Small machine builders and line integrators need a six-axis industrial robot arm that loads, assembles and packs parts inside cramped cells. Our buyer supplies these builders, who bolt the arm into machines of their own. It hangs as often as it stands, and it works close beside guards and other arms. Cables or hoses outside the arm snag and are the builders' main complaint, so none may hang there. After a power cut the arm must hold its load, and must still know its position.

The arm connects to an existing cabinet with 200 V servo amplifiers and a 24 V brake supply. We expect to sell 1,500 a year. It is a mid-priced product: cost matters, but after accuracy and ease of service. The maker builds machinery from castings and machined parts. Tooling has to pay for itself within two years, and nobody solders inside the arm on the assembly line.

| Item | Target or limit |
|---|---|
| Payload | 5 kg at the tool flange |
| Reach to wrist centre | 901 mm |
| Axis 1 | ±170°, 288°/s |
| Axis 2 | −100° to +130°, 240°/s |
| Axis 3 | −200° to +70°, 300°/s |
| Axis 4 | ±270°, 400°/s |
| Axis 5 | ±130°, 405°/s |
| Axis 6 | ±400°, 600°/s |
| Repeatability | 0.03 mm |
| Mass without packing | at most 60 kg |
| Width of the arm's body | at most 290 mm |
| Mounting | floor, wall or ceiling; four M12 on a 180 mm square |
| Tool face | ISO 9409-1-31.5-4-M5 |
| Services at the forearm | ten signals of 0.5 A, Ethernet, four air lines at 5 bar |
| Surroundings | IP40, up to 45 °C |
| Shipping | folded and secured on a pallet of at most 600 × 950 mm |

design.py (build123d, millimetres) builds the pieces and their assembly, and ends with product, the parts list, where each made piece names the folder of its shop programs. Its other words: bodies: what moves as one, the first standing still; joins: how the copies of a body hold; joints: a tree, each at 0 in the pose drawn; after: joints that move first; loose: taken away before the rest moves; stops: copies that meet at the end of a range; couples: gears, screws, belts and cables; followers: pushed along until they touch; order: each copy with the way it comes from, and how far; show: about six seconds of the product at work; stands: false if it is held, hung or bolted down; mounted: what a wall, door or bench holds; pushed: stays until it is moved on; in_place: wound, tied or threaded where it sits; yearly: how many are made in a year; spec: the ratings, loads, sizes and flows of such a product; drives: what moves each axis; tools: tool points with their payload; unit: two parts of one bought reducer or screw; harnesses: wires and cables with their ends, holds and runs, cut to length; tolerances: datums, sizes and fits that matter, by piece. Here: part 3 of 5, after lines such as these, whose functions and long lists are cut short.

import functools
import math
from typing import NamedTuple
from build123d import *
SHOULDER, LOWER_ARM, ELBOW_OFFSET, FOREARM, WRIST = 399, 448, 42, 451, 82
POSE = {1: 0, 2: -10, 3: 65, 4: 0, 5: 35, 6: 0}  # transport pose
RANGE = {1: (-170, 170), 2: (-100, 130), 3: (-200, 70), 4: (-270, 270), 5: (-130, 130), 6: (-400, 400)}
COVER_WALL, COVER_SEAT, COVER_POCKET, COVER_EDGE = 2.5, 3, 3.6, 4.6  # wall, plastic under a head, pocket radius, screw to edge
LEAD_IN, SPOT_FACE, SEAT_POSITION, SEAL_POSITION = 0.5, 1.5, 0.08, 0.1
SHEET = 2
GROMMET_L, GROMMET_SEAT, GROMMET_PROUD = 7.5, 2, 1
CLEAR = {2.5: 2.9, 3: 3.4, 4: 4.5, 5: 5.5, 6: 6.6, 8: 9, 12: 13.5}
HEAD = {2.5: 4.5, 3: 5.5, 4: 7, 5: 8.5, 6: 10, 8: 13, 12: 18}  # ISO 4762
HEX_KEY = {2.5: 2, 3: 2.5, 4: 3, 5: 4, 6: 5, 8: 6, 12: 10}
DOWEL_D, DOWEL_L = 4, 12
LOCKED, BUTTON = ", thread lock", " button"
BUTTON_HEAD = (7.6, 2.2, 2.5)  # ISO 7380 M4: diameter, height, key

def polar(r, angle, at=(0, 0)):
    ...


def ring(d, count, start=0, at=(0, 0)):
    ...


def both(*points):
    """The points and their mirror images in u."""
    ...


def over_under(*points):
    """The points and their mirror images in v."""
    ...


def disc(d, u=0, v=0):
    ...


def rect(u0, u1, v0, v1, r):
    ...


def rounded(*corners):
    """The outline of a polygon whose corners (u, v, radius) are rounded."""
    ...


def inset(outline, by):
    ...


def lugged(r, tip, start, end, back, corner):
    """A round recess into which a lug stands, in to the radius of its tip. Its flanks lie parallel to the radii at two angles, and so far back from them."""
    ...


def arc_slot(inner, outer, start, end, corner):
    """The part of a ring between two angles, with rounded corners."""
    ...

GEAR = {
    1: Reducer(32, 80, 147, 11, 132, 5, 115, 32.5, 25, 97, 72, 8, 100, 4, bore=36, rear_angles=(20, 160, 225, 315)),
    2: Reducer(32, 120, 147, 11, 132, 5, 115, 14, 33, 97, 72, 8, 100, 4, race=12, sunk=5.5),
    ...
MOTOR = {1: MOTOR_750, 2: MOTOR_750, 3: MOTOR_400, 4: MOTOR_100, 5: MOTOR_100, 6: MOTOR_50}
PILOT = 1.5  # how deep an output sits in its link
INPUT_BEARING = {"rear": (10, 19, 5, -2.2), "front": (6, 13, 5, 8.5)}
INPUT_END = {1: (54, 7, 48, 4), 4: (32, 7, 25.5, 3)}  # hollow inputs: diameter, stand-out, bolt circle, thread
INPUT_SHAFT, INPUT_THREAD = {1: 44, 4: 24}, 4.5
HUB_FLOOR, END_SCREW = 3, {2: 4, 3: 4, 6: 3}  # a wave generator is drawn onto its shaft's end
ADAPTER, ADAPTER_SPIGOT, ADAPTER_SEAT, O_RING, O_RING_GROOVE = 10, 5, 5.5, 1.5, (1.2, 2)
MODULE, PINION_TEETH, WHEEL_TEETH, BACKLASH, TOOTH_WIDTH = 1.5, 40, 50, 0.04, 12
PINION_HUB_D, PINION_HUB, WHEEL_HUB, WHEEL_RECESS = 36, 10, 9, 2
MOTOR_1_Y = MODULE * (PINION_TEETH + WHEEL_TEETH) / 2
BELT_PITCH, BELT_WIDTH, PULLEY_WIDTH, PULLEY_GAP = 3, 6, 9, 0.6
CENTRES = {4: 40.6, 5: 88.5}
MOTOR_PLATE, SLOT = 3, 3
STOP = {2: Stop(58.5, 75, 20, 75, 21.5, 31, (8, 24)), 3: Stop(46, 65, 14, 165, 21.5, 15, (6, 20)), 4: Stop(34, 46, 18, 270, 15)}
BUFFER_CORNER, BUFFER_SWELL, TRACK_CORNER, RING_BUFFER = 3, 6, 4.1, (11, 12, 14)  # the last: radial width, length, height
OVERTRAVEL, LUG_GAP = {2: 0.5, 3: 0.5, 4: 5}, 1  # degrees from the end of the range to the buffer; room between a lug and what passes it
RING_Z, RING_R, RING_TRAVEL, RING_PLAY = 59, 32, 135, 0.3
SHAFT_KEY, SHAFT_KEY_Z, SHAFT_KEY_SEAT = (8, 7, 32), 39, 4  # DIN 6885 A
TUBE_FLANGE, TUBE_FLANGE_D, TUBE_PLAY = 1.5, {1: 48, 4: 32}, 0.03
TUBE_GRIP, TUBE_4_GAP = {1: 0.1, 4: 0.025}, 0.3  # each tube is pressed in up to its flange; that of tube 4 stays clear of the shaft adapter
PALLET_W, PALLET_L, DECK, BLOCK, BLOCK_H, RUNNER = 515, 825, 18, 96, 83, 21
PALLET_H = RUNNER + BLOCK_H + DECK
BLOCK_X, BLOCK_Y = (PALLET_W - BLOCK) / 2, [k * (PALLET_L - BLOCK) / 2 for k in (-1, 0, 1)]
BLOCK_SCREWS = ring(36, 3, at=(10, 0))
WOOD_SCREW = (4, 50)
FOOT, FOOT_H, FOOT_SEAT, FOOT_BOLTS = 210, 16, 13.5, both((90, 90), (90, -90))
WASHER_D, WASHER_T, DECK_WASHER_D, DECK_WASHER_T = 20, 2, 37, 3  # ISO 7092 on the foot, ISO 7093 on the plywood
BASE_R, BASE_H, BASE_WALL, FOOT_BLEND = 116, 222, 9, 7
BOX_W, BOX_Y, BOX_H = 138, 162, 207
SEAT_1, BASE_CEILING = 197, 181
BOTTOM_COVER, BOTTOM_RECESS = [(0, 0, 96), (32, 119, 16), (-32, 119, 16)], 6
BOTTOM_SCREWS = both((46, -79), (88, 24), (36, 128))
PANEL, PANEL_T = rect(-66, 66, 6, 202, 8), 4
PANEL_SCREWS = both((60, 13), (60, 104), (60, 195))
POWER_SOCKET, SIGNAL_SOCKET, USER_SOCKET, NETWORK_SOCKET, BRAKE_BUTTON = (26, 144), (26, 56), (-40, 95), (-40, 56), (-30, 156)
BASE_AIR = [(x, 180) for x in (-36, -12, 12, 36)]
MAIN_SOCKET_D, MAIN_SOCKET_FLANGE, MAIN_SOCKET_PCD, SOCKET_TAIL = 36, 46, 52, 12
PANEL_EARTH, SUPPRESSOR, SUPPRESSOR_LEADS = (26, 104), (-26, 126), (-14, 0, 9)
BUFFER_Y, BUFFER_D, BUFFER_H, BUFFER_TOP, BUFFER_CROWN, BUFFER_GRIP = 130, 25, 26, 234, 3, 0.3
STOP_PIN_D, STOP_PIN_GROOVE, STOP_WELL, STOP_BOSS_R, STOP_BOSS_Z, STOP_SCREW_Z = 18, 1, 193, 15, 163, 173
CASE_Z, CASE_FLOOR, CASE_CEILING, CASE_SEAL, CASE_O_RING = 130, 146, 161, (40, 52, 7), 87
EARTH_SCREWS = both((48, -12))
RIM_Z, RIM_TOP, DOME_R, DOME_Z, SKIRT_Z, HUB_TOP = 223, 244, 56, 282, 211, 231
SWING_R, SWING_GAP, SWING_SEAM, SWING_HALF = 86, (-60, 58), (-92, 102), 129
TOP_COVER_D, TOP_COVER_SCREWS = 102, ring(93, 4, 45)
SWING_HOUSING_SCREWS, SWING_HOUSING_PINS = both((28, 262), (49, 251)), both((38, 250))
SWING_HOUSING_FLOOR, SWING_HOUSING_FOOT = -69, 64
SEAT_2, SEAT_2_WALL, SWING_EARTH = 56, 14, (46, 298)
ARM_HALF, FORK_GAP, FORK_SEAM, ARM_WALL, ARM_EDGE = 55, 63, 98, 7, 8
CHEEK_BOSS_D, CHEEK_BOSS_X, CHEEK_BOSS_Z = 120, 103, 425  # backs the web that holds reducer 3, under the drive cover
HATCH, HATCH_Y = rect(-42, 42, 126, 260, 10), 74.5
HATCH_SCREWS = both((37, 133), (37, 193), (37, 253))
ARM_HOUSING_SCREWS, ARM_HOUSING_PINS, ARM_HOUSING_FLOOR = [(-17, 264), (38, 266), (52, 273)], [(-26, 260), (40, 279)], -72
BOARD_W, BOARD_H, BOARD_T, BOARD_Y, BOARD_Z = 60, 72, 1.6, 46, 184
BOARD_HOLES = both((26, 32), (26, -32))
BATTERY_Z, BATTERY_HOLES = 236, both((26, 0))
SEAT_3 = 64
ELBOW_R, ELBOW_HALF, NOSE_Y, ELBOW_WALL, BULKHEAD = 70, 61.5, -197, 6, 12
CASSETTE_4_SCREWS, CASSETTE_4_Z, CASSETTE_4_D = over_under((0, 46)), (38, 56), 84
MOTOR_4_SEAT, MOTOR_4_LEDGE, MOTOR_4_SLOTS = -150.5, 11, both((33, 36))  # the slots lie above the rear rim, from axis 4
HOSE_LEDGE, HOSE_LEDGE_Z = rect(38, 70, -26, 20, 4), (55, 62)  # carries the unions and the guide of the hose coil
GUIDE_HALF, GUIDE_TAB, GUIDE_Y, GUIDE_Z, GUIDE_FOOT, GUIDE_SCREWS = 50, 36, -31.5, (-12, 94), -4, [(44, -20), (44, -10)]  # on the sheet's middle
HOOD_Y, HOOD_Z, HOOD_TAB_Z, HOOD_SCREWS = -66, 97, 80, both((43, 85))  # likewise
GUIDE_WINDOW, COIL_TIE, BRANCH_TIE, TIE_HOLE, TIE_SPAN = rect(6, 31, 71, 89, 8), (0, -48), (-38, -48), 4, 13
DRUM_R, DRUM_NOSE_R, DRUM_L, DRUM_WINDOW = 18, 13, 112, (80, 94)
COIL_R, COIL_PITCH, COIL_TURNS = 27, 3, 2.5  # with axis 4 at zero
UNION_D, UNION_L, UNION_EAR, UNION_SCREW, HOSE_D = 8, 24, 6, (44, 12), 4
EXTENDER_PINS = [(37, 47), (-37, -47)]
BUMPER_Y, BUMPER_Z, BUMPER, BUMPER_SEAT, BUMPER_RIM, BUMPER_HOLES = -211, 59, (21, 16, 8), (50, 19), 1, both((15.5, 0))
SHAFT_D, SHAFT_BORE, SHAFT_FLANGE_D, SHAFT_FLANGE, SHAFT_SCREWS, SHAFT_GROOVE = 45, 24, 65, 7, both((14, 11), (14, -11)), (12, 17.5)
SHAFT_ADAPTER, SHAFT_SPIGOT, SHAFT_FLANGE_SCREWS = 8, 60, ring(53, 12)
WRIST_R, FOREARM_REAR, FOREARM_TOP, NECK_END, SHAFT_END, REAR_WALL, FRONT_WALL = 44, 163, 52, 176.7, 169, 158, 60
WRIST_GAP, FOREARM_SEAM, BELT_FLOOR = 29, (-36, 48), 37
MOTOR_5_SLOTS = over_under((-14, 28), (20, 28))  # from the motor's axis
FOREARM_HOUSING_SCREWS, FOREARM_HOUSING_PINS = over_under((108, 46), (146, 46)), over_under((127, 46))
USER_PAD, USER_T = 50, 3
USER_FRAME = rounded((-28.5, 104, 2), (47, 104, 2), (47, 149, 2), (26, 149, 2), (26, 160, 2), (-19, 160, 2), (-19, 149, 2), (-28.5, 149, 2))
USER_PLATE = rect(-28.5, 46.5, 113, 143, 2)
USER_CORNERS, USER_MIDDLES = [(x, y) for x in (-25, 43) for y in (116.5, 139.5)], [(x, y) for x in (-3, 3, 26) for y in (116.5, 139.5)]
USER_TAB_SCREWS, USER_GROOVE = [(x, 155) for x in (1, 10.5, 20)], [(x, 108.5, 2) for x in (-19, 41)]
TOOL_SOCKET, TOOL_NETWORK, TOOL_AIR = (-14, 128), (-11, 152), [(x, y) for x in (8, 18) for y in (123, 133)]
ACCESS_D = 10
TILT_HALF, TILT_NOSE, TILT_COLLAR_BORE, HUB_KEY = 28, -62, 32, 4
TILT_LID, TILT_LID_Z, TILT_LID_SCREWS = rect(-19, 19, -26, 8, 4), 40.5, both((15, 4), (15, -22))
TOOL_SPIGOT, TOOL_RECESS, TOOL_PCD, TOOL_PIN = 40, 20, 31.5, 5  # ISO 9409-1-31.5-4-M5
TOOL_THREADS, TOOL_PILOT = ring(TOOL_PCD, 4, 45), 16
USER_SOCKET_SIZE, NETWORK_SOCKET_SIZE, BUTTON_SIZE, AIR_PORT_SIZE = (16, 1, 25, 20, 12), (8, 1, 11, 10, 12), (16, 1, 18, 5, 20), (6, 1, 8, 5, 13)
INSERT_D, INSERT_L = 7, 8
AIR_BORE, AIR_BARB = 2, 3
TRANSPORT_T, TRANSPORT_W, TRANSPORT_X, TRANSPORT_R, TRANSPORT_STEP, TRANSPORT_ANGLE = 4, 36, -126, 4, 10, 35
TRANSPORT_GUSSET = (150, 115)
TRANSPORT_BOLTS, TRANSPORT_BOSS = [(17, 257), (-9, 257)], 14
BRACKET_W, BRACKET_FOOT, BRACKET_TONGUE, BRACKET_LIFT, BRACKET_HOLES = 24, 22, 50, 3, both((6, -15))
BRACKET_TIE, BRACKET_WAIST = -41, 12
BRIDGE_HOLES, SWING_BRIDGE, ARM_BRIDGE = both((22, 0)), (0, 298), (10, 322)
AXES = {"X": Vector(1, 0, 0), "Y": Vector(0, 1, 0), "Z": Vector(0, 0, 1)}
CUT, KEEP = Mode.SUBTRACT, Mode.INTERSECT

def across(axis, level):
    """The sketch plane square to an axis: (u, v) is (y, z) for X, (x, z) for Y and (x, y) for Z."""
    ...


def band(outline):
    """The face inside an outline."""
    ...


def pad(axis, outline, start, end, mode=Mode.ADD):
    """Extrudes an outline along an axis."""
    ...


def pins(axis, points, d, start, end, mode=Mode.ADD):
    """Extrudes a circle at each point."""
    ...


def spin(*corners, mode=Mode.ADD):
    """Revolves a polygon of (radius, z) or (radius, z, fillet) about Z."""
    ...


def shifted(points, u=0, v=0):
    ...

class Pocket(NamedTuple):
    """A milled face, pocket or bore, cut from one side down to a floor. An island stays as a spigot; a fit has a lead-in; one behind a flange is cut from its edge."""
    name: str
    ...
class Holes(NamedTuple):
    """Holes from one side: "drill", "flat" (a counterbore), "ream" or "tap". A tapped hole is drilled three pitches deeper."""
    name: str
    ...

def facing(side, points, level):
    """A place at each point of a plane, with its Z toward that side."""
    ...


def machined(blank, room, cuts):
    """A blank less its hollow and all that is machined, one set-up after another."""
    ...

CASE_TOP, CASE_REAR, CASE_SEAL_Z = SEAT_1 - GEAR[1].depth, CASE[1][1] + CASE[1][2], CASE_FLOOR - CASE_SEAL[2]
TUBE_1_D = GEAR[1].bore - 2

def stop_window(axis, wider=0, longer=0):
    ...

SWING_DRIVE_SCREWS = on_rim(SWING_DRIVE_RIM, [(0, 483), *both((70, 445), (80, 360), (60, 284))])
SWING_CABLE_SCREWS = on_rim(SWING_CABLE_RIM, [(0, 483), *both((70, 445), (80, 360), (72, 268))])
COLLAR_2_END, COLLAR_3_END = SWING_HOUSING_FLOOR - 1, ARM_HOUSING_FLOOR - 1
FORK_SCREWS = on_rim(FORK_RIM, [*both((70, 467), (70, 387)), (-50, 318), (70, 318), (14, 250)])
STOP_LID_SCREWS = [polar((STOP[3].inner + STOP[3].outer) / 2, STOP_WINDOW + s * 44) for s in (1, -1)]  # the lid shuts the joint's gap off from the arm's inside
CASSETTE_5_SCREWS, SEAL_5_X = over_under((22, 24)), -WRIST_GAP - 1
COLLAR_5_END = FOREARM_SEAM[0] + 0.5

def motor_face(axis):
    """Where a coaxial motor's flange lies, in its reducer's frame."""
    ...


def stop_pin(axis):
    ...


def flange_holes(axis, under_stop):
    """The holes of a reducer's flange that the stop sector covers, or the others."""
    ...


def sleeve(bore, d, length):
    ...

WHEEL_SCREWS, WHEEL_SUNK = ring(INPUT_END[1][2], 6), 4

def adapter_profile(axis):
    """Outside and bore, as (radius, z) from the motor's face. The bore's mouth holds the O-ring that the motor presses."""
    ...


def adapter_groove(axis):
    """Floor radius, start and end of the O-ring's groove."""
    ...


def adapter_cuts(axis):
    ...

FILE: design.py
def turned(profile, cuts=(), groove=None):
    outside, inside = profile
    with BuildPart() as blank:
        spin(*outside, *inside[::-1])
        if groove:
            r, start, end = groove
            spin((r, start), (r + 3, start), (r + 3, end), (r, end), mode=CUT)
    return machined(blank.part, None, cuts)


def make_motor_adapter_2():
    return turned(adapter_profile(2), adapter_cuts(2), adapter_groove(2))


def make_motor_adapter_3():
    return turned(adapter_profile(3), adapter_cuts(3), adapter_groove(3))


SHAFT_ADAPTER_PROFILE = ([(SHAFT_SPIGOT / 2 - 0.01, -PILOT), (SHAFT_SPIGOT / 2 - 0.01, SHAFT_ADAPTER - 0.3), (SHAFT_SPIGOT / 2 - 0.3, SHAFT_ADAPTER)],
                         [(GEAR[4].out_d / 2, -PILOT), (GEAR[4].out_d / 2, 0), (INPUT_SHAFT[4] / 2 + 1.5, 0), (INPUT_SHAFT[4] / 2 + 1.5, SHAFT_ADAPTER)])
SHAFT_ADAPTER_CUTS = [Holes("output screws", "+Z", GEAR[4].out_holes, CLEAR[3], SHAFT_ADAPTER, SHAFT_ADAPTER + 0.5),
                      Holes("screw heads", "+Z", GEAR[4].out_holes, 6, SHAFT_ADAPTER, SHAFT_ADAPTER / 2, "flat"),
                      Holes("shaft screws", "+Z", SHAFT_FLANGE_SCREWS, 3, SHAFT_ADAPTER, 5.3, "tap")]


def make_shaft_adapter():
    return turned(SHAFT_ADAPTER_PROFILE, SHAFT_ADAPTER_CUTS)


OUTPUT_4 = NOSE_Y - GEAR[4].out_z - SHAFT_ADAPTER
SHAFT_L, SHAFT_R, SHAFT_SEAT = OUTPUT_4 + FOREARM - SHAFT_END, SHAFT_D / 2 - 0.01, SHAFT_FLANGE - PILOT
KEY_START, KEY_FLOOR = SHAFT_KEY_Z - GEAR[4].out_z - SHAFT_ADAPTER, SHAFT_D / 2 - SHAFT_KEY_SEAT
KEY_OUTLINE = [(0, KEY_START + z, SHAFT_KEY[0] / 2) for z in (SHAFT_KEY[0] / 2, SHAFT_KEY[2] - SHAFT_KEY[0] / 2)]
SHAFT_PROFILE = ([(SHAFT_FLANGE_D / 2, -PILOT), (SHAFT_FLANGE_D / 2, SHAFT_SEAT), (SHAFT_R, SHAFT_SEAT), (SHAFT_R, SHAFT_L - LEAD_IN), (SHAFT_R - LEAD_IN, SHAFT_L)],
                 [(SHAFT_SPIGOT / 2, -PILOT), (SHAFT_SPIGOT / 2, 0), (TUBE_FLANGE_D[4] / 2 + 0.5, 0), (TUBE_FLANGE_D[4] / 2 + 0.5, TUBE_FLANGE),
                  (SHAFT_BORE / 2, TUBE_FLANGE), (SHAFT_BORE / 2, SHAFT_L)])
SHAFT_CUTS = [Holes("flange screws", "-Z", SHAFT_FLANGE_SCREWS, CLEAR[3], 0, SHAFT_SEAT + 0.5),
              Holes("forearm screws", "+Z", SHAFT_SCREWS, 5, SHAFT_L, 10, "tap"),
              Pocket("groove for the circuit's tail", "-X", rect(-SHAFT_GROOVE[0] / 2, SHAFT_GROOVE[0] / 2, SHAFT_SEAT + 1, SHAFT_L + 6, 3.2), -SHAFT_D / 2,
                     -SHAFT_GROOVE[1]),
              Pocket("keyseat", "+X", KEY_OUTLINE, SHAFT_D / 2, KEY_FLOOR)]


def make_axis_4_shaft():
    return turned(SHAFT_PROFILE, SHAFT_CUTS)


def make_shaft_key():
    with BuildPart() as feather:
        with BuildSketch():
            SlotOverall(SHAFT_KEY[2], SHAFT_KEY[0])
        extrude(amount=SHAFT_KEY[1])
        chamfer(feather.edges().filter_by(Plane.XY), 0.3)
    return feather.part


TOOL_T = WRIST + TILT_NOSE - GEAR[6].out_z
TOOL_PROFILE = ([(TOOL_PILOT / 2 - LEAD_IN, -3), (TOOL_PILOT / 2 - 0.01, -3 + LEAD_IN), (TOOL_PILOT / 2 - 0.01, 0), (TOOL_SPIGOT / 2, 0),
                 (TOOL_SPIGOT / 2, TOOL_T - 0.3), (TOOL_SPIGOT / 2 - 0.3, TOOL_T)],
                [(0, -3), (0, TOOL_T - 4), (TOOL_RECESS / 2, TOOL_T - 4), (TOOL_RECESS / 2, TOOL_T - LEAD_IN), (TOOL_RECESS / 2 + LEAD_IN, TOOL_T)])
TOOL_CUTS = [Holes("output screws", "+Z", GEAR[6].out_holes, CLEAR[3], TOOL_T, TOOL_T + 0.5),
             Holes("screw heads", "+Z", GEAR[6].out_holes, 6, TOOL_T, 3.5, "flat"),
             Holes("tool threads", "+Z", TOOL_THREADS, 5, TOOL_T, TOOL_T + 2, "tap"),
             Holes("tool pin", "+Z", [(0, TOOL_PCD / 2)], TOOL_PIN, TOOL_T, TOOL_T + 0.5, "ream")]


def make_tool_flange():
    return turned(TOOL_PROFILE, TOOL_CUTS)


TUBE_1_L, TUBE_4_L, TUBE_4_R = BASE_H + 4 - CASE_Z, 86, GEAR[4].bore / 2 - 1
TUBE_1_R, TUBE_4_PILOT_R = TUBE_1_D / 2 - TUBE_PLAY, SHAFT_BORE / 2 + TUBE_GRIP[4]
TUBE_1_PILOT_R, TUBE_1_PILOT = TUBE_1_D / 2 + TUBE_GRIP[1], 7
TUBE_1_PROFILE = ([(TUBE_FLANGE_D[1] / 2, 0), (TUBE_FLANGE_D[1] / 2, TUBE_FLANGE), (TUBE_1_PILOT_R, TUBE_FLANGE), (TUBE_1_PILOT_R, TUBE_1_PILOT),
                   (TUBE_1_R, TUBE_1_PILOT + LEAD_IN), (TUBE_1_R, TUBE_1_L - LEAD_IN), (TUBE_1_R - LEAD_IN, TUBE_1_L)],
                  [(TUBE_1_D / 2 - 1, 0), (TUBE_1_D / 2 - 2, 2), (TUBE_1_D / 2 - 2, TUBE_1_L - 2), (TUBE_1_D / 2 - 1, TUBE_1_L)])
TUBE_4_PROFILE = ([(TUBE_4_R, -TUBE_4_L), (TUBE_4_R, TUBE_4_GAP), (TUBE_FLANGE_D[4] / 2, TUBE_4_GAP), (TUBE_FLANGE_D[4] / 2, TUBE_FLANGE), (TUBE_4_PILOT_R, TUBE_FLANGE),
                   (TUBE_4_PILOT_R, 11), (SHAFT_BORE / 2 - LEAD_IN, 12)],
                  [(TUBE_4_R - 0.7, -TUBE_4_L), (TUBE_4_R - 1, 3 - TUBE_4_L), (TUBE_4_R - 1, 10), (TUBE_4_R + 1, 12)])


def make_cable_tube_1():
    return turned(TUBE_1_PROFILE)


def make_cable_tube_4():
    return turned(TUBE_4_PROFILE)


MOUTH_R, MOUTH_FLARE, MOUTH_SEAT, MOUTH_GRIP = 15.5, 7, 8, 0.1
MOUTH_PROFILE = ([(MOUTH_R - LEAD_IN, -MOUTH_SEAT), (MOUTH_R, LEAD_IN - MOUTH_SEAT), (MOUTH_R, MOUTH_FLARE - LEAD_IN), (MOUTH_R - LEAD_IN, MOUTH_FLARE)],
                 [(TUBE_4_R + LEAD_IN, -MOUTH_SEAT), (TUBE_4_R - MOUTH_GRIP, 1 - MOUTH_SEAT), (TUBE_4_R - MOUTH_GRIP, -1), (TUBE_4_R - 1, -1), (TUBE_4_R - 1, 0)])


def make_tube_mouth():
    """A trumpet on the rear end of cable tube 4, which carries the hose drum"""
    outside, inside = MOUTH_PROFILE
    with BuildPart() as mouth:
        spin(*outside, (TUBE_4_R - 1, MOUTH_FLARE, MOUTH_FLARE), *inside[-2::-1])
    return mouth.part


DRUM_BORE_R, DRUM_TIE = MOUTH_R - MOUTH_GRIP, sum(DRUM_WINDOW) / 2
DRUM_PROFILE = ([(DRUM_R - LEAD_IN, 0), (DRUM_R, LEAD_IN), (DRUM_R, DRUM_WINDOW[1] + 1), (DRUM_NOSE_R, DRUM_WINDOW[1] + 5), (DRUM_NOSE_R, DRUM_L - 1), (DRUM_NOSE_R - 1, DRUM_L)],
                [(DRUM_BORE_R + LEAD_IN, 0), (DRUM_BORE_R, 1), (DRUM_BORE_R, DRUM_WINDOW[1]), (0, DRUM_WINDOW[1]), (0, DRUM_L)])
DRUM_CUTS = [Pocket("window", "+Y", rect(-DRUM_R - 6, DRUM_R + 6, *DRUM_WINDOW, 4.1), DRUM_R + 1, 4),
             Holes("tie holes", "-X", [(0, DRUM_TIE - 4), (0, DRUM_TIE + 4)], TIE_HOLE, -DRUM_R, 5)]


def make_hose_drum():
    """Turns with the forearm. The hoses lie still inside it, come out of its window, are tied there, and coil round its nose"""
    return turned(DRUM_PROFILE, DRUM_CUTS)


STOP_PIN_R, STOP_PIN_L = STOP_PIN_D / 2 - 0.02, BUFFER_TOP - BUFFER_CROWN - STOP_BOSS_Z
STOP_PIN_PROFILE = ([(STOP_PIN_R - 1, 0), (STOP_PIN_R, 1), (STOP_PIN_R, STOP_PIN_L - 1), (STOP_PIN_R - 1, STOP_PIN_L)], [(0, 0), (0, STOP_PIN_L)])
STOP_PIN_NECK = (STOP_PIN_D / 2 - STOP_PIN_GROOVE, STOP_SCREW_Z - STOP_BOSS_Z - 2.5, STOP_SCREW_Z - STOP_BOSS_Z + 2.5)  # for the set screw
BUFFER_BORE = (STOP_PIN_D - BUFFER_GRIP) / 2
BUFFER_PROFILE = ([(BUFFER_D / 2 - 1.5, 0), (BUFFER_D / 2, 1.5), (BUFFER_D / 2, BUFFER_H - LEAD_IN), (BUFFER_D / 2 - LEAD_IN, BUFFER_H)],
                  [(0, 0), (0, BUFFER_CROWN), (BUFFER_BORE, BUFFER_CROWN), (BUFFER_BORE, BUFFER_H - LEAD_IN), (BUFFER_BORE + LEAD_IN, BUFFER_H)])


def make_stop_pin_1():
    return turned(STOP_PIN_PROFILE, groove=STOP_PIN_NECK)


def make_stop_buffer():
    return turned(BUFFER_PROFILE)


# ================================================================ plates and brackets
class Plate(NamedTuple):
    """A flat piece: its outline, the openings cut with it, and the holes drilled afterwards."""
    outline: list
    thickness: float
    openings: list
    drilled: tuple = ()


def holes(d, points):
    return [disc(d, *p) for p in points]


def slots(points, du, dv, screw=3):
    return [[(u - du / 2, v - dv / 2, CLEAR[screw] / 2), (u + du / 2, v + dv / 2, CLEAR[screw] / 2)] for u, v in points]


def tapped(name, points, size, thickness):
    return Holes(name, "+Z", points, size[0], thickness, thickness + 2 * size[1], "tap", fine=size[1])


def flat(plate):
    with BuildPart() as blank:
        pad("Z", plate.outline, 0, plate.thickness)
        extrude([band(opening) for opening in plate.openings], plate.thickness, mode=CUT)
    return machined(blank.part, None, plate.drilled)


def flipped(points):
    """Points of a rear face as they lie on a plate that looks to +Y."""
    return [(p[0], -p[1], *p[2:]) for p in points][::-1]


MAIN_SOCKET_SCREWS = [p for at in (POWER_SOCKET, SIGNAL_SOCKET) for p in ring(MAIN_SOCKET_PCD, 4, 45, at)]
CONNECTOR_PLATE = Plate(flipped(PANEL), PANEL_T, holes(CLEAR[4], flipped(PANEL_SCREWS)) + holes(MAIN_SOCKET_D - 3, flipped([POWER_SOCKET, SIGNAL_SOCKET])),
                        (tapped("socket and suppressor screws", flipped([*MAIN_SOCKET_SCREWS, SUPPRESSOR]), (3, 0.5), PANEL_T),
                         tapped("earth screw", flipped([PANEL_EARTH]), (4, 0.7), PANEL_T),
                         tapped("user socket", flipped([USER_SOCKET]), USER_SOCKET_SIZE, PANEL_T),
                         tapped("network socket", flipped([NETWORK_SOCKET]), NETWORK_SOCKET_SIZE, PANEL_T),
                         tapped("button", flipped([BRAKE_BUTTON]), BUTTON_SIZE, PANEL_T),
                         tapped("air ports", flipped(BASE_AIR), AIR_PORT_SIZE, PANEL_T)))
BOTTOM_PLATE = Plate(BOTTOM_COVER, SHEET, holes(CLEAR[3], BOTTOM_SCREWS))
TOP_PLATE = Plate(disc(TOP_COVER_D), SHEET, holes(CLEAR[3], TOP_COVER_SCREWS))
STOP_LID_PLATE = Plate(stop_window(3, 2, 10), SHEET, holes(CLEAR[3], STOP_LID_SCREWS))
HATCH_PLATE = Plate(flipped(HATCH), SHEET, holes(CLEAR[3], flipped(HATCH_SCREWS)))
LID_PLATE = Plate(TILT_LID, SHEET, holes(CLEAR[2.5], TILT_LID_SCREWS))
BRIDGE_PLATE = Plate([(*p, 7) for p in BRIDGE_HOLES], SHEET, holes(CLEAR[3], BRIDGE_HOLES) + slots(both((7, 0)), 0, 4))
SEAT_PLATE = Plate([(*p, BUMPER_SEAT[1] / 2) for p in BUMPER_HOLES], USER_T, holes(CLEAR[5], BUMPER_HOLES) + [disc(CLEAR[3])])
FRAME_PLATE = Plate(USER_FRAME, USER_T, holes(3, USER_CORNERS + USER_TAB_SCREWS) + [disc(18, *TOOL_SOCKET), rect(4, 22, 119, 137, 4)],
                    (tapped("plate screws", USER_MIDDLES, (2.5, 0.45), USER_T), tapped("network socket", [TOOL_NETWORK], NETWORK_SOCKET_SIZE, USER_T)))
SOCKET_PLATE = Plate(USER_PLATE, USER_T, holes(3, USER_CORNERS + USER_MIDDLES),
                     (tapped("user socket", [TOOL_SOCKET], USER_SOCKET_SIZE, USER_T), tapped("air ports", TOOL_AIR, AIR_PORT_SIZE, USER_T)))
MOTOR_4_PLATE = Plate(rounded((-40, 20, 5), (40, 20, 5), (40, 46, 5), (19, 62, 5), (-19, 62, 5), (-40, 46, 5)), MOTOR_PLATE,
                      [disc(MOTOR[4].pilot + 0.2, 0, CENTRES[4]), *slots(MOTOR_4_SLOTS, 0, SLOT, 4)],
                      (tapped("motor screws", shifted(MOTOR[4].holes, v=CENTRES[4]), (3, 0.5), MOTOR_PLATE),))
MOTOR_5_PLATE = Plate(rect(-22, 28, -34, 34, 5), MOTOR_PLATE, [disc(MOTOR[5].pilot + 0.2), *slots(MOTOR_5_SLOTS, SLOT, 0)],
                      (tapped("motor screws", MOTOR[5].holes, (3, 0.5), MOTOR_PLATE),))


def make_connector_plate():
    return flat(CONNECTOR_PLATE)


def make_bottom_cover():
    return flat(BOTTOM_PLATE)


def make_swing_top_cover():
    return flat(TOP_PLATE)


def make_stop_lid():
    return flat(STOP_LID_PLATE)


def make_hatch():
    return flat(HATCH_PLATE)


def make_tilt_lid():
    return flat(LID_PLATE)


def make_cable_bridge():
    return flat(BRIDGE_PLATE)


def make_bumper_seat():
    return flat(SEAT_PLATE)


USER_FRAME_CUTS = [Pocket("groove", "+Z", USER_GROOVE, USER_T, USER_T - 0.8)]


def make_user_frame():
    return machined(flat(FRAME_PLATE), None, USER_FRAME_CUTS)


def make_user_plate():
    return flat(SOCKET_PLATE)


def make_motor_plate_4():
    return flat(MOTOR_4_PLATE)


def make_motor_plate_5():
    return flat(MOTOR_5_PLATE)


def sector(stop, inner):
    with BuildPart() as wedge:
        with BuildSketch(Plane.XZ.rotated((0, 0, stop.ends[0]))):
            with Locations((inner, 0)):
                Rectangle(stop.outer - inner, stop.height, align=Align.MIN)
        revolve(axis=Axis.Z, revolution_arc=2 * stop.half)
    return wedge.part


def stop_sector_cuts(axis):
    gear, stop = GEAR[axis], STOP[axis]
    return [Holes("screws", "+Z", flange_holes(axis, True), CLEAR[gear.screw], stop.height, stop.height + 0.5),
            Holes("screw heads", "+Z", flange_holes(axis, True), HEAD[gear.screw] + 0.5, stop.height, gear.screw + 1, "flat"),
            Holes("pin", "-Z", [stop_pin(axis)], stop.pin[0], 0, stop.pin[1] - gear.flange + 0.1, "ream")]


def stop_sector(axis):
    return machined(sector(STOP[axis], STOP[axis].inner), None, stop_sector_cuts(axis))


def make_stop_sector_2():
    return stop_sector(2)


def make_stop_sector_3():
    return stop_sector(3)


RING_BLANK_BORE = 2 * (RING_R - STOP[4].height)
RING_SLACK = RANGE[4][1] + OVERTRAVEL[4] - RING_TRAVEL  # how far the key turns before it meets the ring's tooth
STOP_RING_CUTS = [Pocket("bore", "-Z", disc(SHAFT_D + 0.15), 0, STOP[4].height + 0.5),
                  Pocket("way of the key", "-Z", lugged(KEY_FLOOR + SHAFT_KEY[1] + 2, SHAFT_D / 2 - 1, RING_SLACK, -RING_SLACK, SHAFT_KEY[0] / 2, 2.1), 0,
                         SHAFT_KEY_Z + SHAFT_KEY[2] + RING_PLAY - RING_Z)]


def stop_ring_blank():
    with BuildPart() as blank:
        add([sleeve(RING_BLANK_BORE, 2 * RING_R, STOP[4].height), sector(STOP[4], RING_R - 1)])
    return blank.part


def make_stop_ring():
    return machined(stop_ring_blank(), None, STOP_RING_CUTS)


def buffer_outline(axis):
    stop = STOP[axis]
    return arc_slot(stop.inner, stop.outer, 90 - stop.buffer / 2, 90 + stop.buffer / 2, BUFFER_CORNER)


def curved_buffer(axis):
    with BuildPart() as block:
        pad("Z", buffer_outline(axis), 0, STOP[axis].height)
    return block.part


def make_stop_buffer_2():
    return curved_buffer(2)


def make_stop_buffer_3():
    return curved_buffer(3)


def make_stop_buffer_4():
    with BuildPart() as block:
        Box(*RING_BUFFER)
    return block.part


def strip(points, thickness, radius):
    """The edge of a bent strip whose middle runs through the points."""
    with BuildSketch() as edge:
        with BuildLine():
            FilletPolyline(*points, radius=radius + thickness / 2)
        trace(line_width=thickness)
    return edge.sketch


BRACKET_LINE = [(-BRACKET_FOOT, SHEET / 2), (SHEET / 2, SHEET / 2), (SHEET / 2, -BRACKET_TONGUE)]


def make_cable_bracket():
    with BuildPart() as bracket:
        extrude(Plane.YZ * strip(BRACKET_LINE, SHEET, SHEET), BRACKET_W / 2, dir=AXES["X"], both=True)
        pins("Z", BRACKET_HOLES, CLEAR[3], 0, SHEET, CUT)
        pins("Y", both((BRACKET_W / 2, BRACKET_TIE)), BRACKET_WAIST, 0, SHEET, CUT)  # waist for a cable tie
    return bracket.part


GUIDE_LINE = [(GUIDE_FOOT, HOSE_LEDGE_Z[1] + SHEET / 2), (GUIDE_Y, HOSE_LEDGE_Z[1] + SHEET / 2), (GUIDE_Y, GUIDE_Z[1])]
GUIDE_RELIEF, GUIDE_CUTS = HOSE_LEDGE_Z[1] + 2.5 * SHEET, [Holes("hood screws", "+Y", HOOD_SCREWS, 3, GUIDE_Y + SHEET / 2, 2 * SHEET, "tap")]
HOOD_LINE = [(HOOD_Y, GUIDE_Z[0]), (HOOD_Y, HOOD_Z), (GUIDE_Y + SHEET, HOOD_Z), (GUIDE_Y + SHEET, HOOD_TAB_Z)]
HOOD_EDGE, HOOD_SLOT_R = GUIDE_Y - SHEET, DRUM_R + 1.5
HOOD_TIES = shifted(over_under((0, TIE_SPAN / 2)), *COIL_TIE) + shifted(both((TIE_SPAN / 2, 0)), *BRANCH_TIE)


def make_coil_guide():
    """The rear one of two cheeks between which the hose coil opens and closes"""
    faces = GUIDE_Y - SHEET / 2, GUIDE_Y + SHEET / 2
    with BuildPart() as guide:
        extrude(across("X", GUIDE_TAB) * strip(GUIDE_LINE, SHEET, SHEET), GUIDE_HALF - GUIDE_TAB, dir=AXES["X"])
        with BuildSketch(across("Y", faces[0])):
            Polygon((-GUIDE_HALF, GUIDE_Z[0]), (GUIDE_TAB - SHEET, GUIDE_Z[0]), (GUIDE_TAB - SHEET, GUIDE_RELIEF), (GUIDE_TAB, GUIDE_RELIEF), (GUIDE_TAB, GUIDE_Z[1]),
                    (-GUIDE_HALF, GUIDE_Z[1]), align=None)
        extrude(amount=SHEET, dir=AXES["Y"])
        pad("Y", GUIDE_WINDOW, *faces, CUT)
        pins("Z", GUIDE_SCREWS, CLEAR[3], HOSE_LEDGE_Z[1], GUIDE_RELIEF, CUT)
    return machined(guide.part, None, GUIDE_CUTS)


def make_coil_hood():
    """The front cheek and the roof of the hose coil"""
    with BuildPart() as hood:
        extrude(Plane.YZ * strip(HOOD_LINE, SHEET, SHEET), GUIDE_HALF, dir=AXES["X"], both=True)
        with BuildSketch(across("Y", HOOD_EDGE)), Locations((0, HOOD_Z)):
            Rectangle(2 * GUIDE_TAB, 40)
        extrude(amount=3 * SHEET, dir=AXES["Y"], mode=CUT)
        pad("Y", [(0, z, HOOD_SLOT_R) for z in (ELBOW_OFFSET, GUIDE_Z[0] - 1)], HOOD_Y - SHEET, HOOD_Y + SHEET, CUT)
        pins("Z", HOOD_TIES, TIE_HOLE, HOOD_Z - SHEET, HOOD_Z + SHEET, CUT)
        pins("Y", HOOD_SCREWS, CLEAR[3], GUIDE_Y, GUIDE_Y + 2 * SHEET, CUT)
    return hood.part


# Frames of the links in the transport pose
BASE = Pos(0, 0, PALLET_H)
ARM = BASE * Pos(0, 0, SHOULDER) * Rot(POSE[2], 0, 0)
ELBOW = ARM * Pos(0, 0, LOWER_ARM) * Rot(POSE[3], 0, 0)
EXTENDER = ELBOW * Pos(0, 0, ELBOW_OFFSET)
FORE = EXTENDER * Pos(0, -FOREARM, 0)
TILT = FORE * Rot(POSE[5], 0, 0)
TOOL_POINT = (TILT * Pos(0, -WRIST, 0)).position

FLANGE_Y, FLANGE_Z = TOOL_POINT.Y, TOOL_POINT.Z - PALLET_H
TRANSPORT_LEG = (TRANSPORT_BOLTS[0][0] + 10, 240, 240 + TRANSPORT_W)  # rear end, lower and upper edge
TRANSPORT_SCREWS = shifted(TOOL_THREADS[::2], v=FLANGE_Y)


def transport_line():
    """The middle of the bracket's strip, seen from the front."""
    x, low, knee = TRANSPORT_X - TRANSPORT_T / 2, FLANGE_Z - TRANSPORT_T / 2, -TOOL_SPIGOT / 2 - 4
    high = low + TRANSPORT_STEP
    return [(x, TRANSPORT_LEG[1]), (x, high), (knee - TRANSPORT_STEP / math.tan(math.radians(TRANSPORT_ANGLE)), high), (knee, low), (TOOL_SPIGOT / 2, low)]


def make_transport_bracket():
    end, bottom, top = TRANSPORT_LEG
    with BuildPart() as bracket:
        extrude(across("Y", FLANGE_Y) * strip(transport_line(), TRANSPORT_T, TRANSPORT_R), TRANSPORT_W / 2, dir=AXES["Y"], both=True)
        with BuildSketch(across("X", TRANSPORT_X)):
            with Locations((FLANGE_Y, bottom)):
                Rectangle(end - FLANGE_Y, top - bottom, align=Align.MIN)
            corner = FLANGE_Y + TRANSPORT_W / 2
            Polygon((corner, top), (corner + TRANSPORT_GUSSET[0], top), (corner, top + TRANSPORT_GUSSET[1]), align=None)
            with Locations(*TRANSPORT_BOLTS):
                Circle(CLEAR[6] / 2, mode=CUT)
        extrude(amount=-TRANSPORT_T)
        pins("Z", TRANSPORT_SCREWS, CLEAR[5], FLANGE_Z, FLANGE_Z - TRANSPORT_T, CUT)
    return bracket.part


BUMPER_OUTLINE = rect(-BUMPER[0] / 2, BUMPER[0] / 2, -BUMPER[1] / 2, BUMPER[1] / 2, 1)
BUMPER_CUTS = [Holes("screw", "+Z", [(0, 0)], CLEAR[3], BUMPER[2], BUMPER[2] + 0.5), Holes("screw head", "+Z", [(0, 0)], 6, BUMPER[2], 4, "flat")]


def make_bumper():
    with BuildPart() as block:
        pad("Z", BUMPER_OUTLINE, 0, BUMPER[2])
    return machined(block.part, None, BUMPER_CUTS)


def make_interface_board():
    with BuildPart() as board:
        with BuildSketch():
            Rectangle(BOARD_W, BOARD_H)
            with Locations(*BOARD_HOLES):
                Circle(1.6, mode=CUT)
        extrude(amount=BOARD_T)
    return board.part


# ================================================================ pallet
RUNNER_SCREWS = [(s * (BLOCK_X + u), s * v) for s in (1, -1) for u, v in BLOCK_SCREWS]
DECK_SCREWS = [p for y in BLOCK_Y for p in shifted(RUNNER_SCREWS, v=y)]
BLOCK_CUTS = [Holes("pilot holes", "+Z", BLOCK_SCREWS, 3, BLOCK_H, 33), Holes("pilot holes", "-Z", BLOCK_SCREWS, 3, 0, 33)]


def pallet_board(length, thickness, screws, bolts=()):
    with BuildPart() as board:
        Box(PALLET_W, length, thickness, align=(Align.CENTER, Align.CENTER, Align.MAX))
        with Locations(*screws):
            CounterSinkHole(CLEAR[4] / 2, WOOD_SCREW[0], counter_sink_angle=90)
        if bolts:
            with Locations(*bolts):
                Hole(CLEAR[12] / 2)
    return board.part


def make_pallet_deck():
    return pallet_board(PALLET_L, DECK, DECK_SCREWS, FOOT_BOLTS)


def make_pallet_runner():
    return pallet_board(BLOCK, RUNNER, RUNNER_SCREWS)


def make_pallet_block():
    with BuildPart() as block:
        Box(BLOCK, BLOCK, BLOCK_H, align=(Align.CENTER, Align.CENTER, Align.MIN))
    return machined(block.part, None, BLOCK_CUTS)


# ================================================================ other bought pieces
CASSETTE_4_SOCKET, CASSETTE_4_TAIL, CASSETTE_4_LEG = (-46.3, 9.5, -16), (-17, 0, NOSE_Y + FOREARM - REAR_WALL + 3), 44
TAIL_LEADS = [(1.5 * i - 3.75, 1.5 * j - 3.75) for i in range(6) for j in range(6)]
CASSETTE_5_T, CASSETTE_5_SOCKET, CASSETTE_5_HUB = 8, (40, -6.5, 4.5), -3
# Beside its signal socket each cassette has a Micro-Fit 3.0 header of 600 V for the phases. The latch faces axis 4 on one, the cover on the other
PHASE_SOCKET = {4: (-46.5, -16, -20), 5: (40, 7, 5)}  # the middles of the mouths
PHASE_SOCKET_W, PHASE_SOCKET_T, PHASE_SOCKET_L = {4: 25, 5: 16}, 8, 10


def socket_outline(u, v, width, height):
    return rect(u - width / 2, u + width / 2, v - height / 2, v + height / 2, 0.5)


def make_cassette_4_case():
    start, end = CASSETTE_4_Z
    x, y, mouth = PHASE_SOCKET[4]
    with BuildPart() as case:
        pad("Z", disc(CASSETTE_4_D), start, end)
        pins("Z", CASSETTE_4_SCREWS, 7, 0, CASSETTE_4_LEG)
        pad("Z", rect(-3, 3, -45, 45, 1), start, CASSETTE_4_LEG)
        pad("Z", rect(-49.5, -43, -22, 22, 2), CASSETTE_4_SOCKET[2], end - 5)
        pad("Z", socket_outline(x, y, PHASE_SOCKET_T, PHASE_SOCKET_W[4]), mouth, mouth + PHASE_SOCKET_L)
        pad("Z", rect(-47, -34, -15, 15, 1), start, end - 5)
        pad("Z", disc(56.6), start, end, CUT)
        pad("Z", disc(76.6), start + 1.7, end - 1.7, CUT)
        pins("Z", CASSETTE_4_SCREWS, CLEAR[3], 0, end, CUT)
    return case.part


def make_cassette_4_hub():
    start, end = CASSETTE_4_Z
    with BuildPart() as hub:
        pad("Z", disc(56), start, end)
        pad("Z", disc(76), start + 2, end - 2)  # the coiled circuit
        Hole(SHAFT_D / 2 + 0.1)
        pad("Z", rect(KEY_FLOOR, KEY_FLOOR + SHAFT_KEY[1] + 0.3, -SHAFT_KEY[0] / 2, SHAFT_KEY[0] / 2, 0.2), start, end, CUT)  # the shaft's key turns the hub
        x, _, tip = CASSETTE_4_TAIL
        pad("Z", rect(-20.6, -17.8, -5, 5, 0.3), start, tip - 5)  # the sheathed tail lies free in the shaft's groove
        pad("Z", rect(-25, -19, -4.5, 4.5, 0.3), start, end)
        pad("Z", rect(x - 4.5, x + 4.5, -5.8, 5.8, 1.5), tip - 13, tip)  # potted block, from which the leads go on
    return hub.part


def make_cassette_5_case():
    mouth, y, z = PHASE_SOCKET[5]
    with BuildPart() as case:
        pad("Z", disc(54), 0, CASSETTE_5_T)
        for p in CASSETTE_5_SCREWS:
            pad("Z", [(0, 0, 10), (*p, 4)], 0, SHEET)
        pad("Z", rect(20, CASSETTE_5_SOCKET[0], -11.5, 11.5, 0.5), 1, CASSETTE_5_T)
        pad("X", socket_outline(y, z, PHASE_SOCKET_W[5], PHASE_SOCKET_T), mouth - PHASE_SOCKET_L, mouth)
        pad("Z", disc(TILT_COLLAR_BORE + 0.6), 0, 2, CUT)
        pad("Z", disc(48.6), 1.2, CASSETTE_5_T - 1.2, CUT)
        pins("Z", CASSETTE_5_SCREWS, CLEAR[3], 0, SHEET, CUT)
    return case.part


def make_cassette_5_hub():
    with BuildPart() as hub:
        pad("Z", disc(TILT_COLLAR_BORE - 0.1), CASSETTE_5_HUB - 3, 2)
        pins("Z", [polar(TILT_COLLAR_BORE / 2 - 0.5, 90 - POSE[5])], HUB_KEY, CASSETTE_5_HUB - 3, -1)
        pad("Z", disc(48), 1.5, CASSETTE_5_T - 1.5)  # the coiled circuit
        pad("Z", disc(TILT_COLLAR_BORE - 3), CASSETTE_5_HUB - 3, CASSETTE_5_HUB + 3, CUT)
    return hub.part


def main_socket(contacts, keys):
    half = MAIN_SOCKET_FLANGE / 2
    with BuildPart() as socket:
        pad("Z", rect(-half, half, -half, half, 4), 0, 3)
        pad("Z", disc(MAIN_SOCKET_D - 3.5), -SOCKET_TAIL, 0)
        spin((0, 3), (MAIN_SOCKET_D / 2, 3), (MAIN_SOCKET_D / 2, 10), (MAIN_SOCKET_D / 2 + 1.5, 11), (MAIN_SOCKET_D / 2 + 1.5, 17), (MAIN_SOCKET_D / 2, 18),
             (MAIN_SOCKET_D / 2 - 2, 18), (MAIN_SOCKET_D / 2 - 2, 6), (0, 6))
        pins("Z", contacts, 1.6, 6, 13)
        pins("Z", [polar(MAIN_SOCKET_D / 2 - 2, a) for a in keys], 3, 6, 17)
        pins("Z", ring(MAIN_SOCKET_PCD, 4, 45), CLEAR[3], 0, 3, CUT)
    return socket.part


def panel_fitting(size, flats=6, cap_flats=False):
    """A socket, button or air port that screws into a plate, with its cap."""
    thread, _, d, height, tail = size
    with BuildPart() as fitting:
        with BuildSketch():
            RegularPolygon(d / 2 + 0.5, flats)
        extrude(amount=2.5)
        spin((0, -tail), (thread / 2 - 1, -tail), (thread / 2 - 1, -6), (thread / 2, -5), (thread / 2, 1), (0.42 * d, 1), (0.42 * d, 0.55 * height),
             (d / 2, 0.6 * height),
             (d / 2, height - 0.8), (d / 2 - 0.8, height), (0.3 * d, height), (0.28 * d, height - 0.8), (0.12 * d, height - 0.8), (0.1 * d, height), (0, height))
        if cap_flats:
            with BuildSketch(Plane.XY.offset(height)):
                Circle(d)
                RegularPolygon(0.45 * d, 6, major_radius=False, rotation=30, mode=CUT)
            extrude(amount=-height / 2, mode=CUT)
    return fitting.part


def make_suppressor():
    x, _, height = SUPPRESSOR_LEADS
    with BuildPart() as module:
        pad("Z", rect(x - 8, x + 8, -5, 5, 1.5), 0, height)
        pad("Z", [(x, 0, 4), (0, 0, 4)], 0, SHEET)
        Hole(CLEAR[3] / 2)
    return module.part


def make_air_port():
    """Bored from the hose's barb up to the blanking plug."""
    _, _, _, height, tail = AIR_PORT_SIZE
    with BuildPart() as port:
        add(panel_fitting(AIR_PORT_SIZE))
        spin((AIR_BARB / 2 - 0.3, -tail), (3, -tail), (3, -6), (AIR_BARB / 2, -6), (AIR_BARB / 2, 2 - tail), mode=CUT)
        pad("Z", disc(AIR_BORE), -tail, height / 2, CUT)
    return port.part


def grommet(window):
    """Lines a cable window, shut in between the cable housing and its link"""
    with BuildPart() as lining:
        pad("X", inset(window, -GROMMET_SEAT), -GROMMET_L, 0)
        pad("X", inset(window, GROMMET_PROUD), -GROMMET_L, 0, CUT)
    return lining.part


def make_battery():
    with BuildPart() as battery:
        pad("Z", rect(-21, 21, -8, 8, 2), 0, 16)
        fillet(battery.edges().group_by(Axis.Z)[-1], 1.5)
        pad("Z", [(*p, 4) for p in BATTERY_HOLES], 0, 3)
        pins("Z", BATTERY_HOLES, CLEAR[3], 0, 3, CUT)
    return battery.part


def make_hose_union():
    """A straight push-in union along Y, beside its fixing ear"""
    at = (-UNION_EAR, UNION_D / 2)
    with BuildPart() as union:
        pad("Y", disc(UNION_D - 0.4, *at), -UNION_L / 2, UNION_L / 2)
        pad("Z", rect(-UNION_EAR - 2, 3.5, -3.5, 3.5, 2), 0, UNION_D)
        Hole(CLEAR[3] / 2)
        pad("Y", disc(AIR_BARB, *at), -UNION_L / 2, UNION_L / 2, CUT)
        for s in (1, -1):
            pad("Y", disc(HOSE_D, *at), s, s * UNION_L / 2, CUT)
    return union.part


def make_hole_plug():
    with BuildPart() as plug:
        spin((0, 0), (3.5, 0), (3.5, -4), (4.6, -4), (ACCESS_D / 2 + 0.2, -3), (ACCESS_D / 2 + 0.2, 0), (6, 0), (5.6, 0.8), (0, 0.8))
    return plug.part


def make_vent_plug():
    with BuildPart() as plug:
        pad("Z", disc(6), -INSERT_L + 1, 0)
        pad("Z", disc(8), 0, 5)
        with BuildSketch(Plane.XY.offset(5)):
            RegularPolygon(5, 6, major_radius=False)
        extrude(amount=4)
    return plug.part


def screw_size(size):
    return size.removesuffix(LOCKED).removesuffix(BUTTON)


def button_screw(d, length):
    head, height, hex_key = BUTTON_HEAD
    with BuildPart() as screw:
        with BuildSketch(Plane.XZ):
            with BuildLine():
                rim, crown = (head / 2, 0.15 * height), (0.2 * head, height)
                Polyline(crown, (0, height), (0, -length), (0.4 * d, -length), (d / 2, 0.1 * d - length), (d / 2, 0), (head / 2, 0), rim)
                RadiusArc(crown, rim, 0.55 * head)
            make_face()
        revolve(axis=Axis.Z)
        with BuildSketch(Plane.XY.offset(height)):
            RegularPolygon(hex_key / 2, 6, major_radius=False)
        extrude(amount=-0.6 * height, mode=CUT)
    return screw.part


@functools.cache
def make_screw(size):
    """ISO 4762, by its size, such as "M3x8"."""
    d, length = map(float, screw_size(size)[1:].split("x"))
    if BUTTON in size:
        return button_screw(d, length)
    with BuildPart() as screw:
        spin((0, -length), (0.4 * d, -length), (d / 2, 0.1 * d - length), (d / 2, 0), (HEAD[d] / 2, 0), (HEAD[d] / 2, 0.9 * d), (HEAD[d] / 2 - 0.1 * d, d), (0, d))
        with BuildSketch(Plane.XY.offset(d)):
            RegularPolygon(HEX_KEY[d] / 2, 6, major_radius=False)
        extrude(amount=-0.55 * d, mode=CUT)
    return screw.part


def set_screw(d, length):
    with BuildPart() as screw:
        spin((0, -length), (0.35 * d, -length), (d / 2, 0.15 * d - length), (d / 2, 0), (0, 0))
        with BuildSketch():
            RegularPolygon(d / 4, 6, major_radius=False)
        extrude(amount=-length / 2, mode=CUT)
    return screw.part


def make_wood_screw():
    d, length = WOOD_SCREW
    with BuildPart() as screw:
        spin((0, -length), (d / 2, 5 - length), (d / 2, -d / 2), (d, 0), (0, 0))
        with PolarLocations(0, 2, angular_range=180):
            Box(4.4, 1, 3, mode=CUT)
    return screw.part


def make_nut():
    with BuildPart() as nut:
        with BuildSketch():
            RegularPolygon(9, 6, major_radius=False)
            Circle(6, mode=CUT)
        extrude(amount=10.8)
    return nut.part


def make_dowel(d=DOWEL_D, length=DOWEL_L):
    with BuildPart() as dowel:
        pad("Z", disc(d), 0, length)
        chamfer(dowel.edges().filter_by(GeomType.CIRCLE), 0.4)
    return dowel.part


# ================================================================ places
def on(frame, side, level, point=(0, 0)):
    return frame * facing(side, [point], level)[0]


def each(frame, side, level, points):
    return [frame * place for place in facing(side, points, level)]


def up(z):
    return Pos(0, 0, z)


OVER = Rot(180, 0, 0)
GEAR_AT = {1: on(BASE, "+Z", SEAT_1), 2: on(ARM, "+X", SEAT_2), 3: on(ELBOW, "+X", SEAT_3), 4: on(EXTENDER, "-Y", NOSE_Y),
           5: on(FORE, "-X", BELT_FLOOR + GEAR[5].flange), 6: on(TILT, "-Y", TILT_NOSE)}
PLATE_4_AT = on(EXTENDER, "-Y", MOTOR_4_SEAT + MOTOR_PLATE)
PLATE_5_AT = on(FORE, "+X", BELT_FLOOR, (CENTRES[5], 0))
MOTOR_AT = {1: on(BASE, "+Z", CASE_Z, (0, MOTOR_1_Y)), 2: GEAR_AT[2] * up(motor_face(2)), 3: GEAR_AT[3] * up(motor_face(3)),
            4: PLATE_4_AT * Pos(0, CENTRES[4]) * Rot(0, 0, 180), 5: PLATE_5_AT, 6: GEAR_AT[6] * up(motor_face(6)) * Rot(0, 0, 90)}
WHEEL_Z = CASE_TOP - INPUT_END[1][1] + WHEEL_RECESS - TOOTH_WIDTH
WHEEL_AT, PINION_AT = on(BASE, "+Z", WHEEL_Z), on(BASE, "+Z", WHEEL_Z, (0, MOTOR_1_Y))
PULLEY_4_AT = GEAR_AT[4] * up(1 - GEAR[4].depth - INPUT_END[4][1]) * OVER
MOTOR_PULLEY_4_AT = PULLEY_4_AT * Pos(0, -CENTRES[4]) * Rot(0, 0, 180)
PULLEY_5_X = BELT_FLOOR + GEAR[5].flange + GEAR[5].depth + PULLEY_GAP
PULLEYS_5_AT = each(FORE, "+X", PULLEY_5_X, [(0, 0), (CENTRES[5], 0)])
SHAFT_AT, TOOL_AT = GEAR_AT[4] * up(GEAR[4].out_z + SHAFT_ADAPTER), GEAR_AT[6] * up(GEAR[6].out_z)
CASSETTE_5_AT = on(FORE, "-X", FOREARM_SEAM[0])
BRACKET_AT = {1: BASE * Pos(0, -TUBE_1_D / 2, CASE_Z - SHEET),
              **{k: MOTOR_AT[k] * Pos(0, MOTOR[k].frame / 2 + BRACKET_LIFT, -MOTOR[k].length) * Rot(0, 180, 0) for k in (2, 3)}}
MOUTH_AT = SHAFT_AT * up(-TUBE_4_L - 1) * OVER
DRUM_AT = MOUTH_AT * up(-MOUTH_SEAT) * Rot(0, 0, 90 - 360 * COIL_TURNS)
UNION_AT = [on(ELBOW, "+Z", HOSE_LEDGE_Z[1] + k * UNION_D, UNION_SCREW) for k in range(len(BASE_AIR))]
BOARD_AT, BATTERY_AT = on(ARM, "+Y", BOARD_Y, (0, BOARD_Z)), on(ARM, "+Y", BOARD_Y, (0, BATTERY_Z))
PANEL_FACE, USER_FACE = BOX_Y + PANEL_T, USER_PAD + 2 * USER_T
AIR_PORT_AT = each(BASE, "+Y", PANEL_FACE, BASE_AIR) + each(FORE, "+Z", USER_FACE, TOOL_AIR)
ON_KEY = Rot(0, 90, 0)
SET_SCREW_5_AT = [PINION_AT * Pos(MOTOR[1].key_top + 6, 0, -PINION_HUB / 2) * ON_KEY, on(BASE, "+Y", BUFFER_Y + STOP_PIN_NECK[0] + 6, (0, STOP_SCREW_Z))]
DOWEL_AT = (each(BASE, "-X", SWING_GAP[0] + DOWEL_L / 2, SWING_HOUSING_PINS) + each(ARM, "-X", -FORK_GAP + DOWEL_L / 2, ARM_HOUSING_PINS)
            + each(EXTENDER, "-Y", NOSE_Y + DOWEL_L / 2, EXTENDER_PINS) + each(FORE, "-X", -WRIST_GAP + DOWEL_L / 2, FOREARM_HOUSING_PINS))
STOP_AT = {k: GEAR_AT[k] * up(RING_Z if k == 4 else GEAR[k].flange) for k in STOP}
BUFFER_AT = {k: [STOP_AT[k] * Rot(0, 0, end + s * STOP[k].buffer / 2 - 90) for s, end in zip((-1, 1), STOP[k].ends)] for k in (2, 3)}
BUFFER_AT[4] = [STOP_AT[4] * Rot(0, 0, end) * Pos(STOP[4].inner + RING_BUFFER[0] / 2, s * RING_BUFFER[1] / 2, STOP[4].height / 2) for s, end in zip((-1, 1), STOP[4].ends)]
STOP_LID_AT, OUTPUT_5_AT = on(ARM, "+X", FORK_SEAM, (0, LOWER_ARM)), GEAR_AT[5] * Rot(0, 0, -POSE[5])
BEARING_AT = {which: GEAR_AT[5] * up(z) for which, (*_, z) in INPUT_BEARING.items()}
SLEEVE_AT = {k: end * up(LEAD_IN) for k, end in enumerate((on(BASE, "+Z", SKIRT_Z), on(ARM, "+X", COLLAR_2_END), on(ELBOW, "+X", COLLAR_3_END),
                                                           on(FORE, "-Y", NECK_END), on(TILT, "+X", COLLAR_5_END)), 1)}
SUPPRESSOR_AT = on(BASE, "-Y", BOX_Y, SUPPRESSOR)

# use: body, size, places
SCREWS = {
    "foot": ("base", "M12x60", each(BASE, "-Z", -DECK - DECK_WASHER_T, FOOT_BOLTS)),
    "reducer 1": ("base", "M5x20", each(GEAR_AT[1], "+Z", GEAR[1].flange, GEAR[1].holes)),
    "spur wheel": ("input 1", "M4x10" + LOCKED, each(WHEEL_AT, "-Z", WHEEL_SUNK, WHEEL_SCREWS)),
    "gear case": ("base", "M4x20", each(BASE, "-Z", CASE_TOP - 12, GEAR[1].rear_holes)),
    "motor 1": ("base", "M5x16", each(MOTOR_AT[1], "-Z", -MOTOR[1].flange, MOTOR[1].holes)),
    "bracket 1": ("base", "M3x6" + LOCKED, each(BRACKET_AT[1], "-Z", 0, BRACKET_HOLES)),
    "earth": ("base", "M4x8", each(BASE, "-Z", CASE_Z, EARTH_SCREWS)),
    "main sockets": ("base", "M3x8", each(BASE, "+Y", PANEL_FACE + 3, MAIN_SOCKET_SCREWS)),
    "plate earth": ("base", "M4x5", each(BASE, "-Y", BOX_Y, [PANEL_EARTH])),
    "suppressor": ("base", "M3x6" + LOCKED, [SUPPRESSOR_AT * up(SHEET)]),
    "connector plate": ("base", "M4x10", each(BASE, "+Y", PANEL_FACE, PANEL_SCREWS)),
    "bottom cover": ("base", "M3x8", each(BASE, "-Z", BOTTOM_RECESS - SHEET, BOTTOM_SCREWS)),
    "output 1": ("swing", "M8x20" + LOCKED, each(BASE, "+Z", HUB_TOP, GEAR[1].out_holes)),
    "top cover": ("swing", "M3x8", each(BASE, "+Z", DOME_Z, TOP_COVER_SCREWS)),
    "output 2": ("swing", "M8x20" + LOCKED, each(BASE, "+X", SWING_SEAM[1] - SPOT_FACE, shifted(GEAR[2].out_holes, v=SHOULDER))),
    "swing cable housing": ("swing", "M4x14", each(BASE, "-X", SWING_HOUSING_FLOOR + 1, SWING_HOUSING_SCREWS)),
    "swing bridge": ("swing", "M3x8", each(BASE, "-X", SWING_SEAM[0] - SHEET, shifted(BRIDGE_HOLES, *SWING_BRIDGE))),
    "swing earth": ("swing", "M4x8", each(BASE, "-X", SWING_SEAM[0], [SWING_EARTH])),
    "swing drive cover": ("swing", "M3x8", each(BASE, "+X", SWING_SEAM[1] + COVER_SEAT, SWING_DRIVE_SCREWS)),
    "swing cable cover": ("swing", "M3x8", each(BASE, "-X", SWING_SEAM[0] - COVER_SEAT, SWING_CABLE_SCREWS)),
    "adapter 2": ("lower arm", "M4x14", each(MOTOR_AT[2], "-Z", ADAPTER - ADAPTER_SEAT, GEAR[2].rear_holes)),
    "motor 2": ("lower arm", "M5x16", each(MOTOR_AT[2], "-Z", -MOTOR[2].flange, MOTOR[2].holes)),
    "shaft end 2": ("rotor 2", "M4x10" + LOCKED, [MOTOR_AT[2] * up(MOTOR[2].shaft_length + HUB_FLOOR)]),
    "reducer 2": ("lower arm", "M5x16", each(GEAR_AT[2], "+Z", GEAR[2].flange - GEAR[2].sunk, flange_holes(2, False))),
    "stop 2": ("lower arm", "M5x35", each(STOP_AT[2], "+Z", STOP[2].height - GEAR[2].screw - 1, flange_holes(2, True))),
    "bracket 2": ("lower arm", "M3x8", each(BRACKET_AT[2], "+Z", SHEET, BRACKET_HOLES)),
    "output 3": ("lower arm", "M6x20" + LOCKED, each(ARM, "+X", CHEEK_BOSS_X, shifted(GEAR[3].out_holes, v=LOWER_ARM))),
    "stop lid": ("lower arm", "M3x6" + LOCKED, each(STOP_LID_AT, "+Z", SHEET, STOP_LID_SCREWS)),
    "arm cable housing": ("lower arm", "M4x14", each(ARM, "-X", ARM_HOUSING_FLOOR + 1, ARM_HOUSING_SCREWS)),
    "arm bridge": ("lower arm", "M3x8", each(ARM, "-X", -FORK_SEAM - SHEET, shifted(BRIDGE_HOLES, *ARM_BRIDGE))),
    "board": ("lower arm", "M3x6", each(BOARD_AT, "+Z", BOARD_T, BOARD_HOLES)),
    "battery": ("lower arm", "M3x8", each(BATTERY_AT, "+Z", 3, BATTERY_HOLES)),
    "hatch": ("lower arm", "M3x6" + LOCKED, each(ARM, "+Y", HATCH_Y + SHEET, HATCH_SCREWS)),
    "arm drive cover": ("lower arm", "M3x8", each(ARM, "+X", FORK_SEAM + COVER_SEAT, FORK_SCREWS)),
    "arm cable cover": ("lower arm", "M3x8", each(ARM, "-X", -FORK_SEAM - COVER_SEAT, FORK_SCREWS)),
    "adapter 3": ("elbow", "M4x14", each(MOTOR_AT[3], "-Z", ADAPTER - ADAPTER_SEAT, GEAR[3].rear_holes)),
    "motor 3": ("elbow", "M4x14", each(MOTOR_AT[3], "-Z", -MOTOR[3].flange, MOTOR[3].holes)),
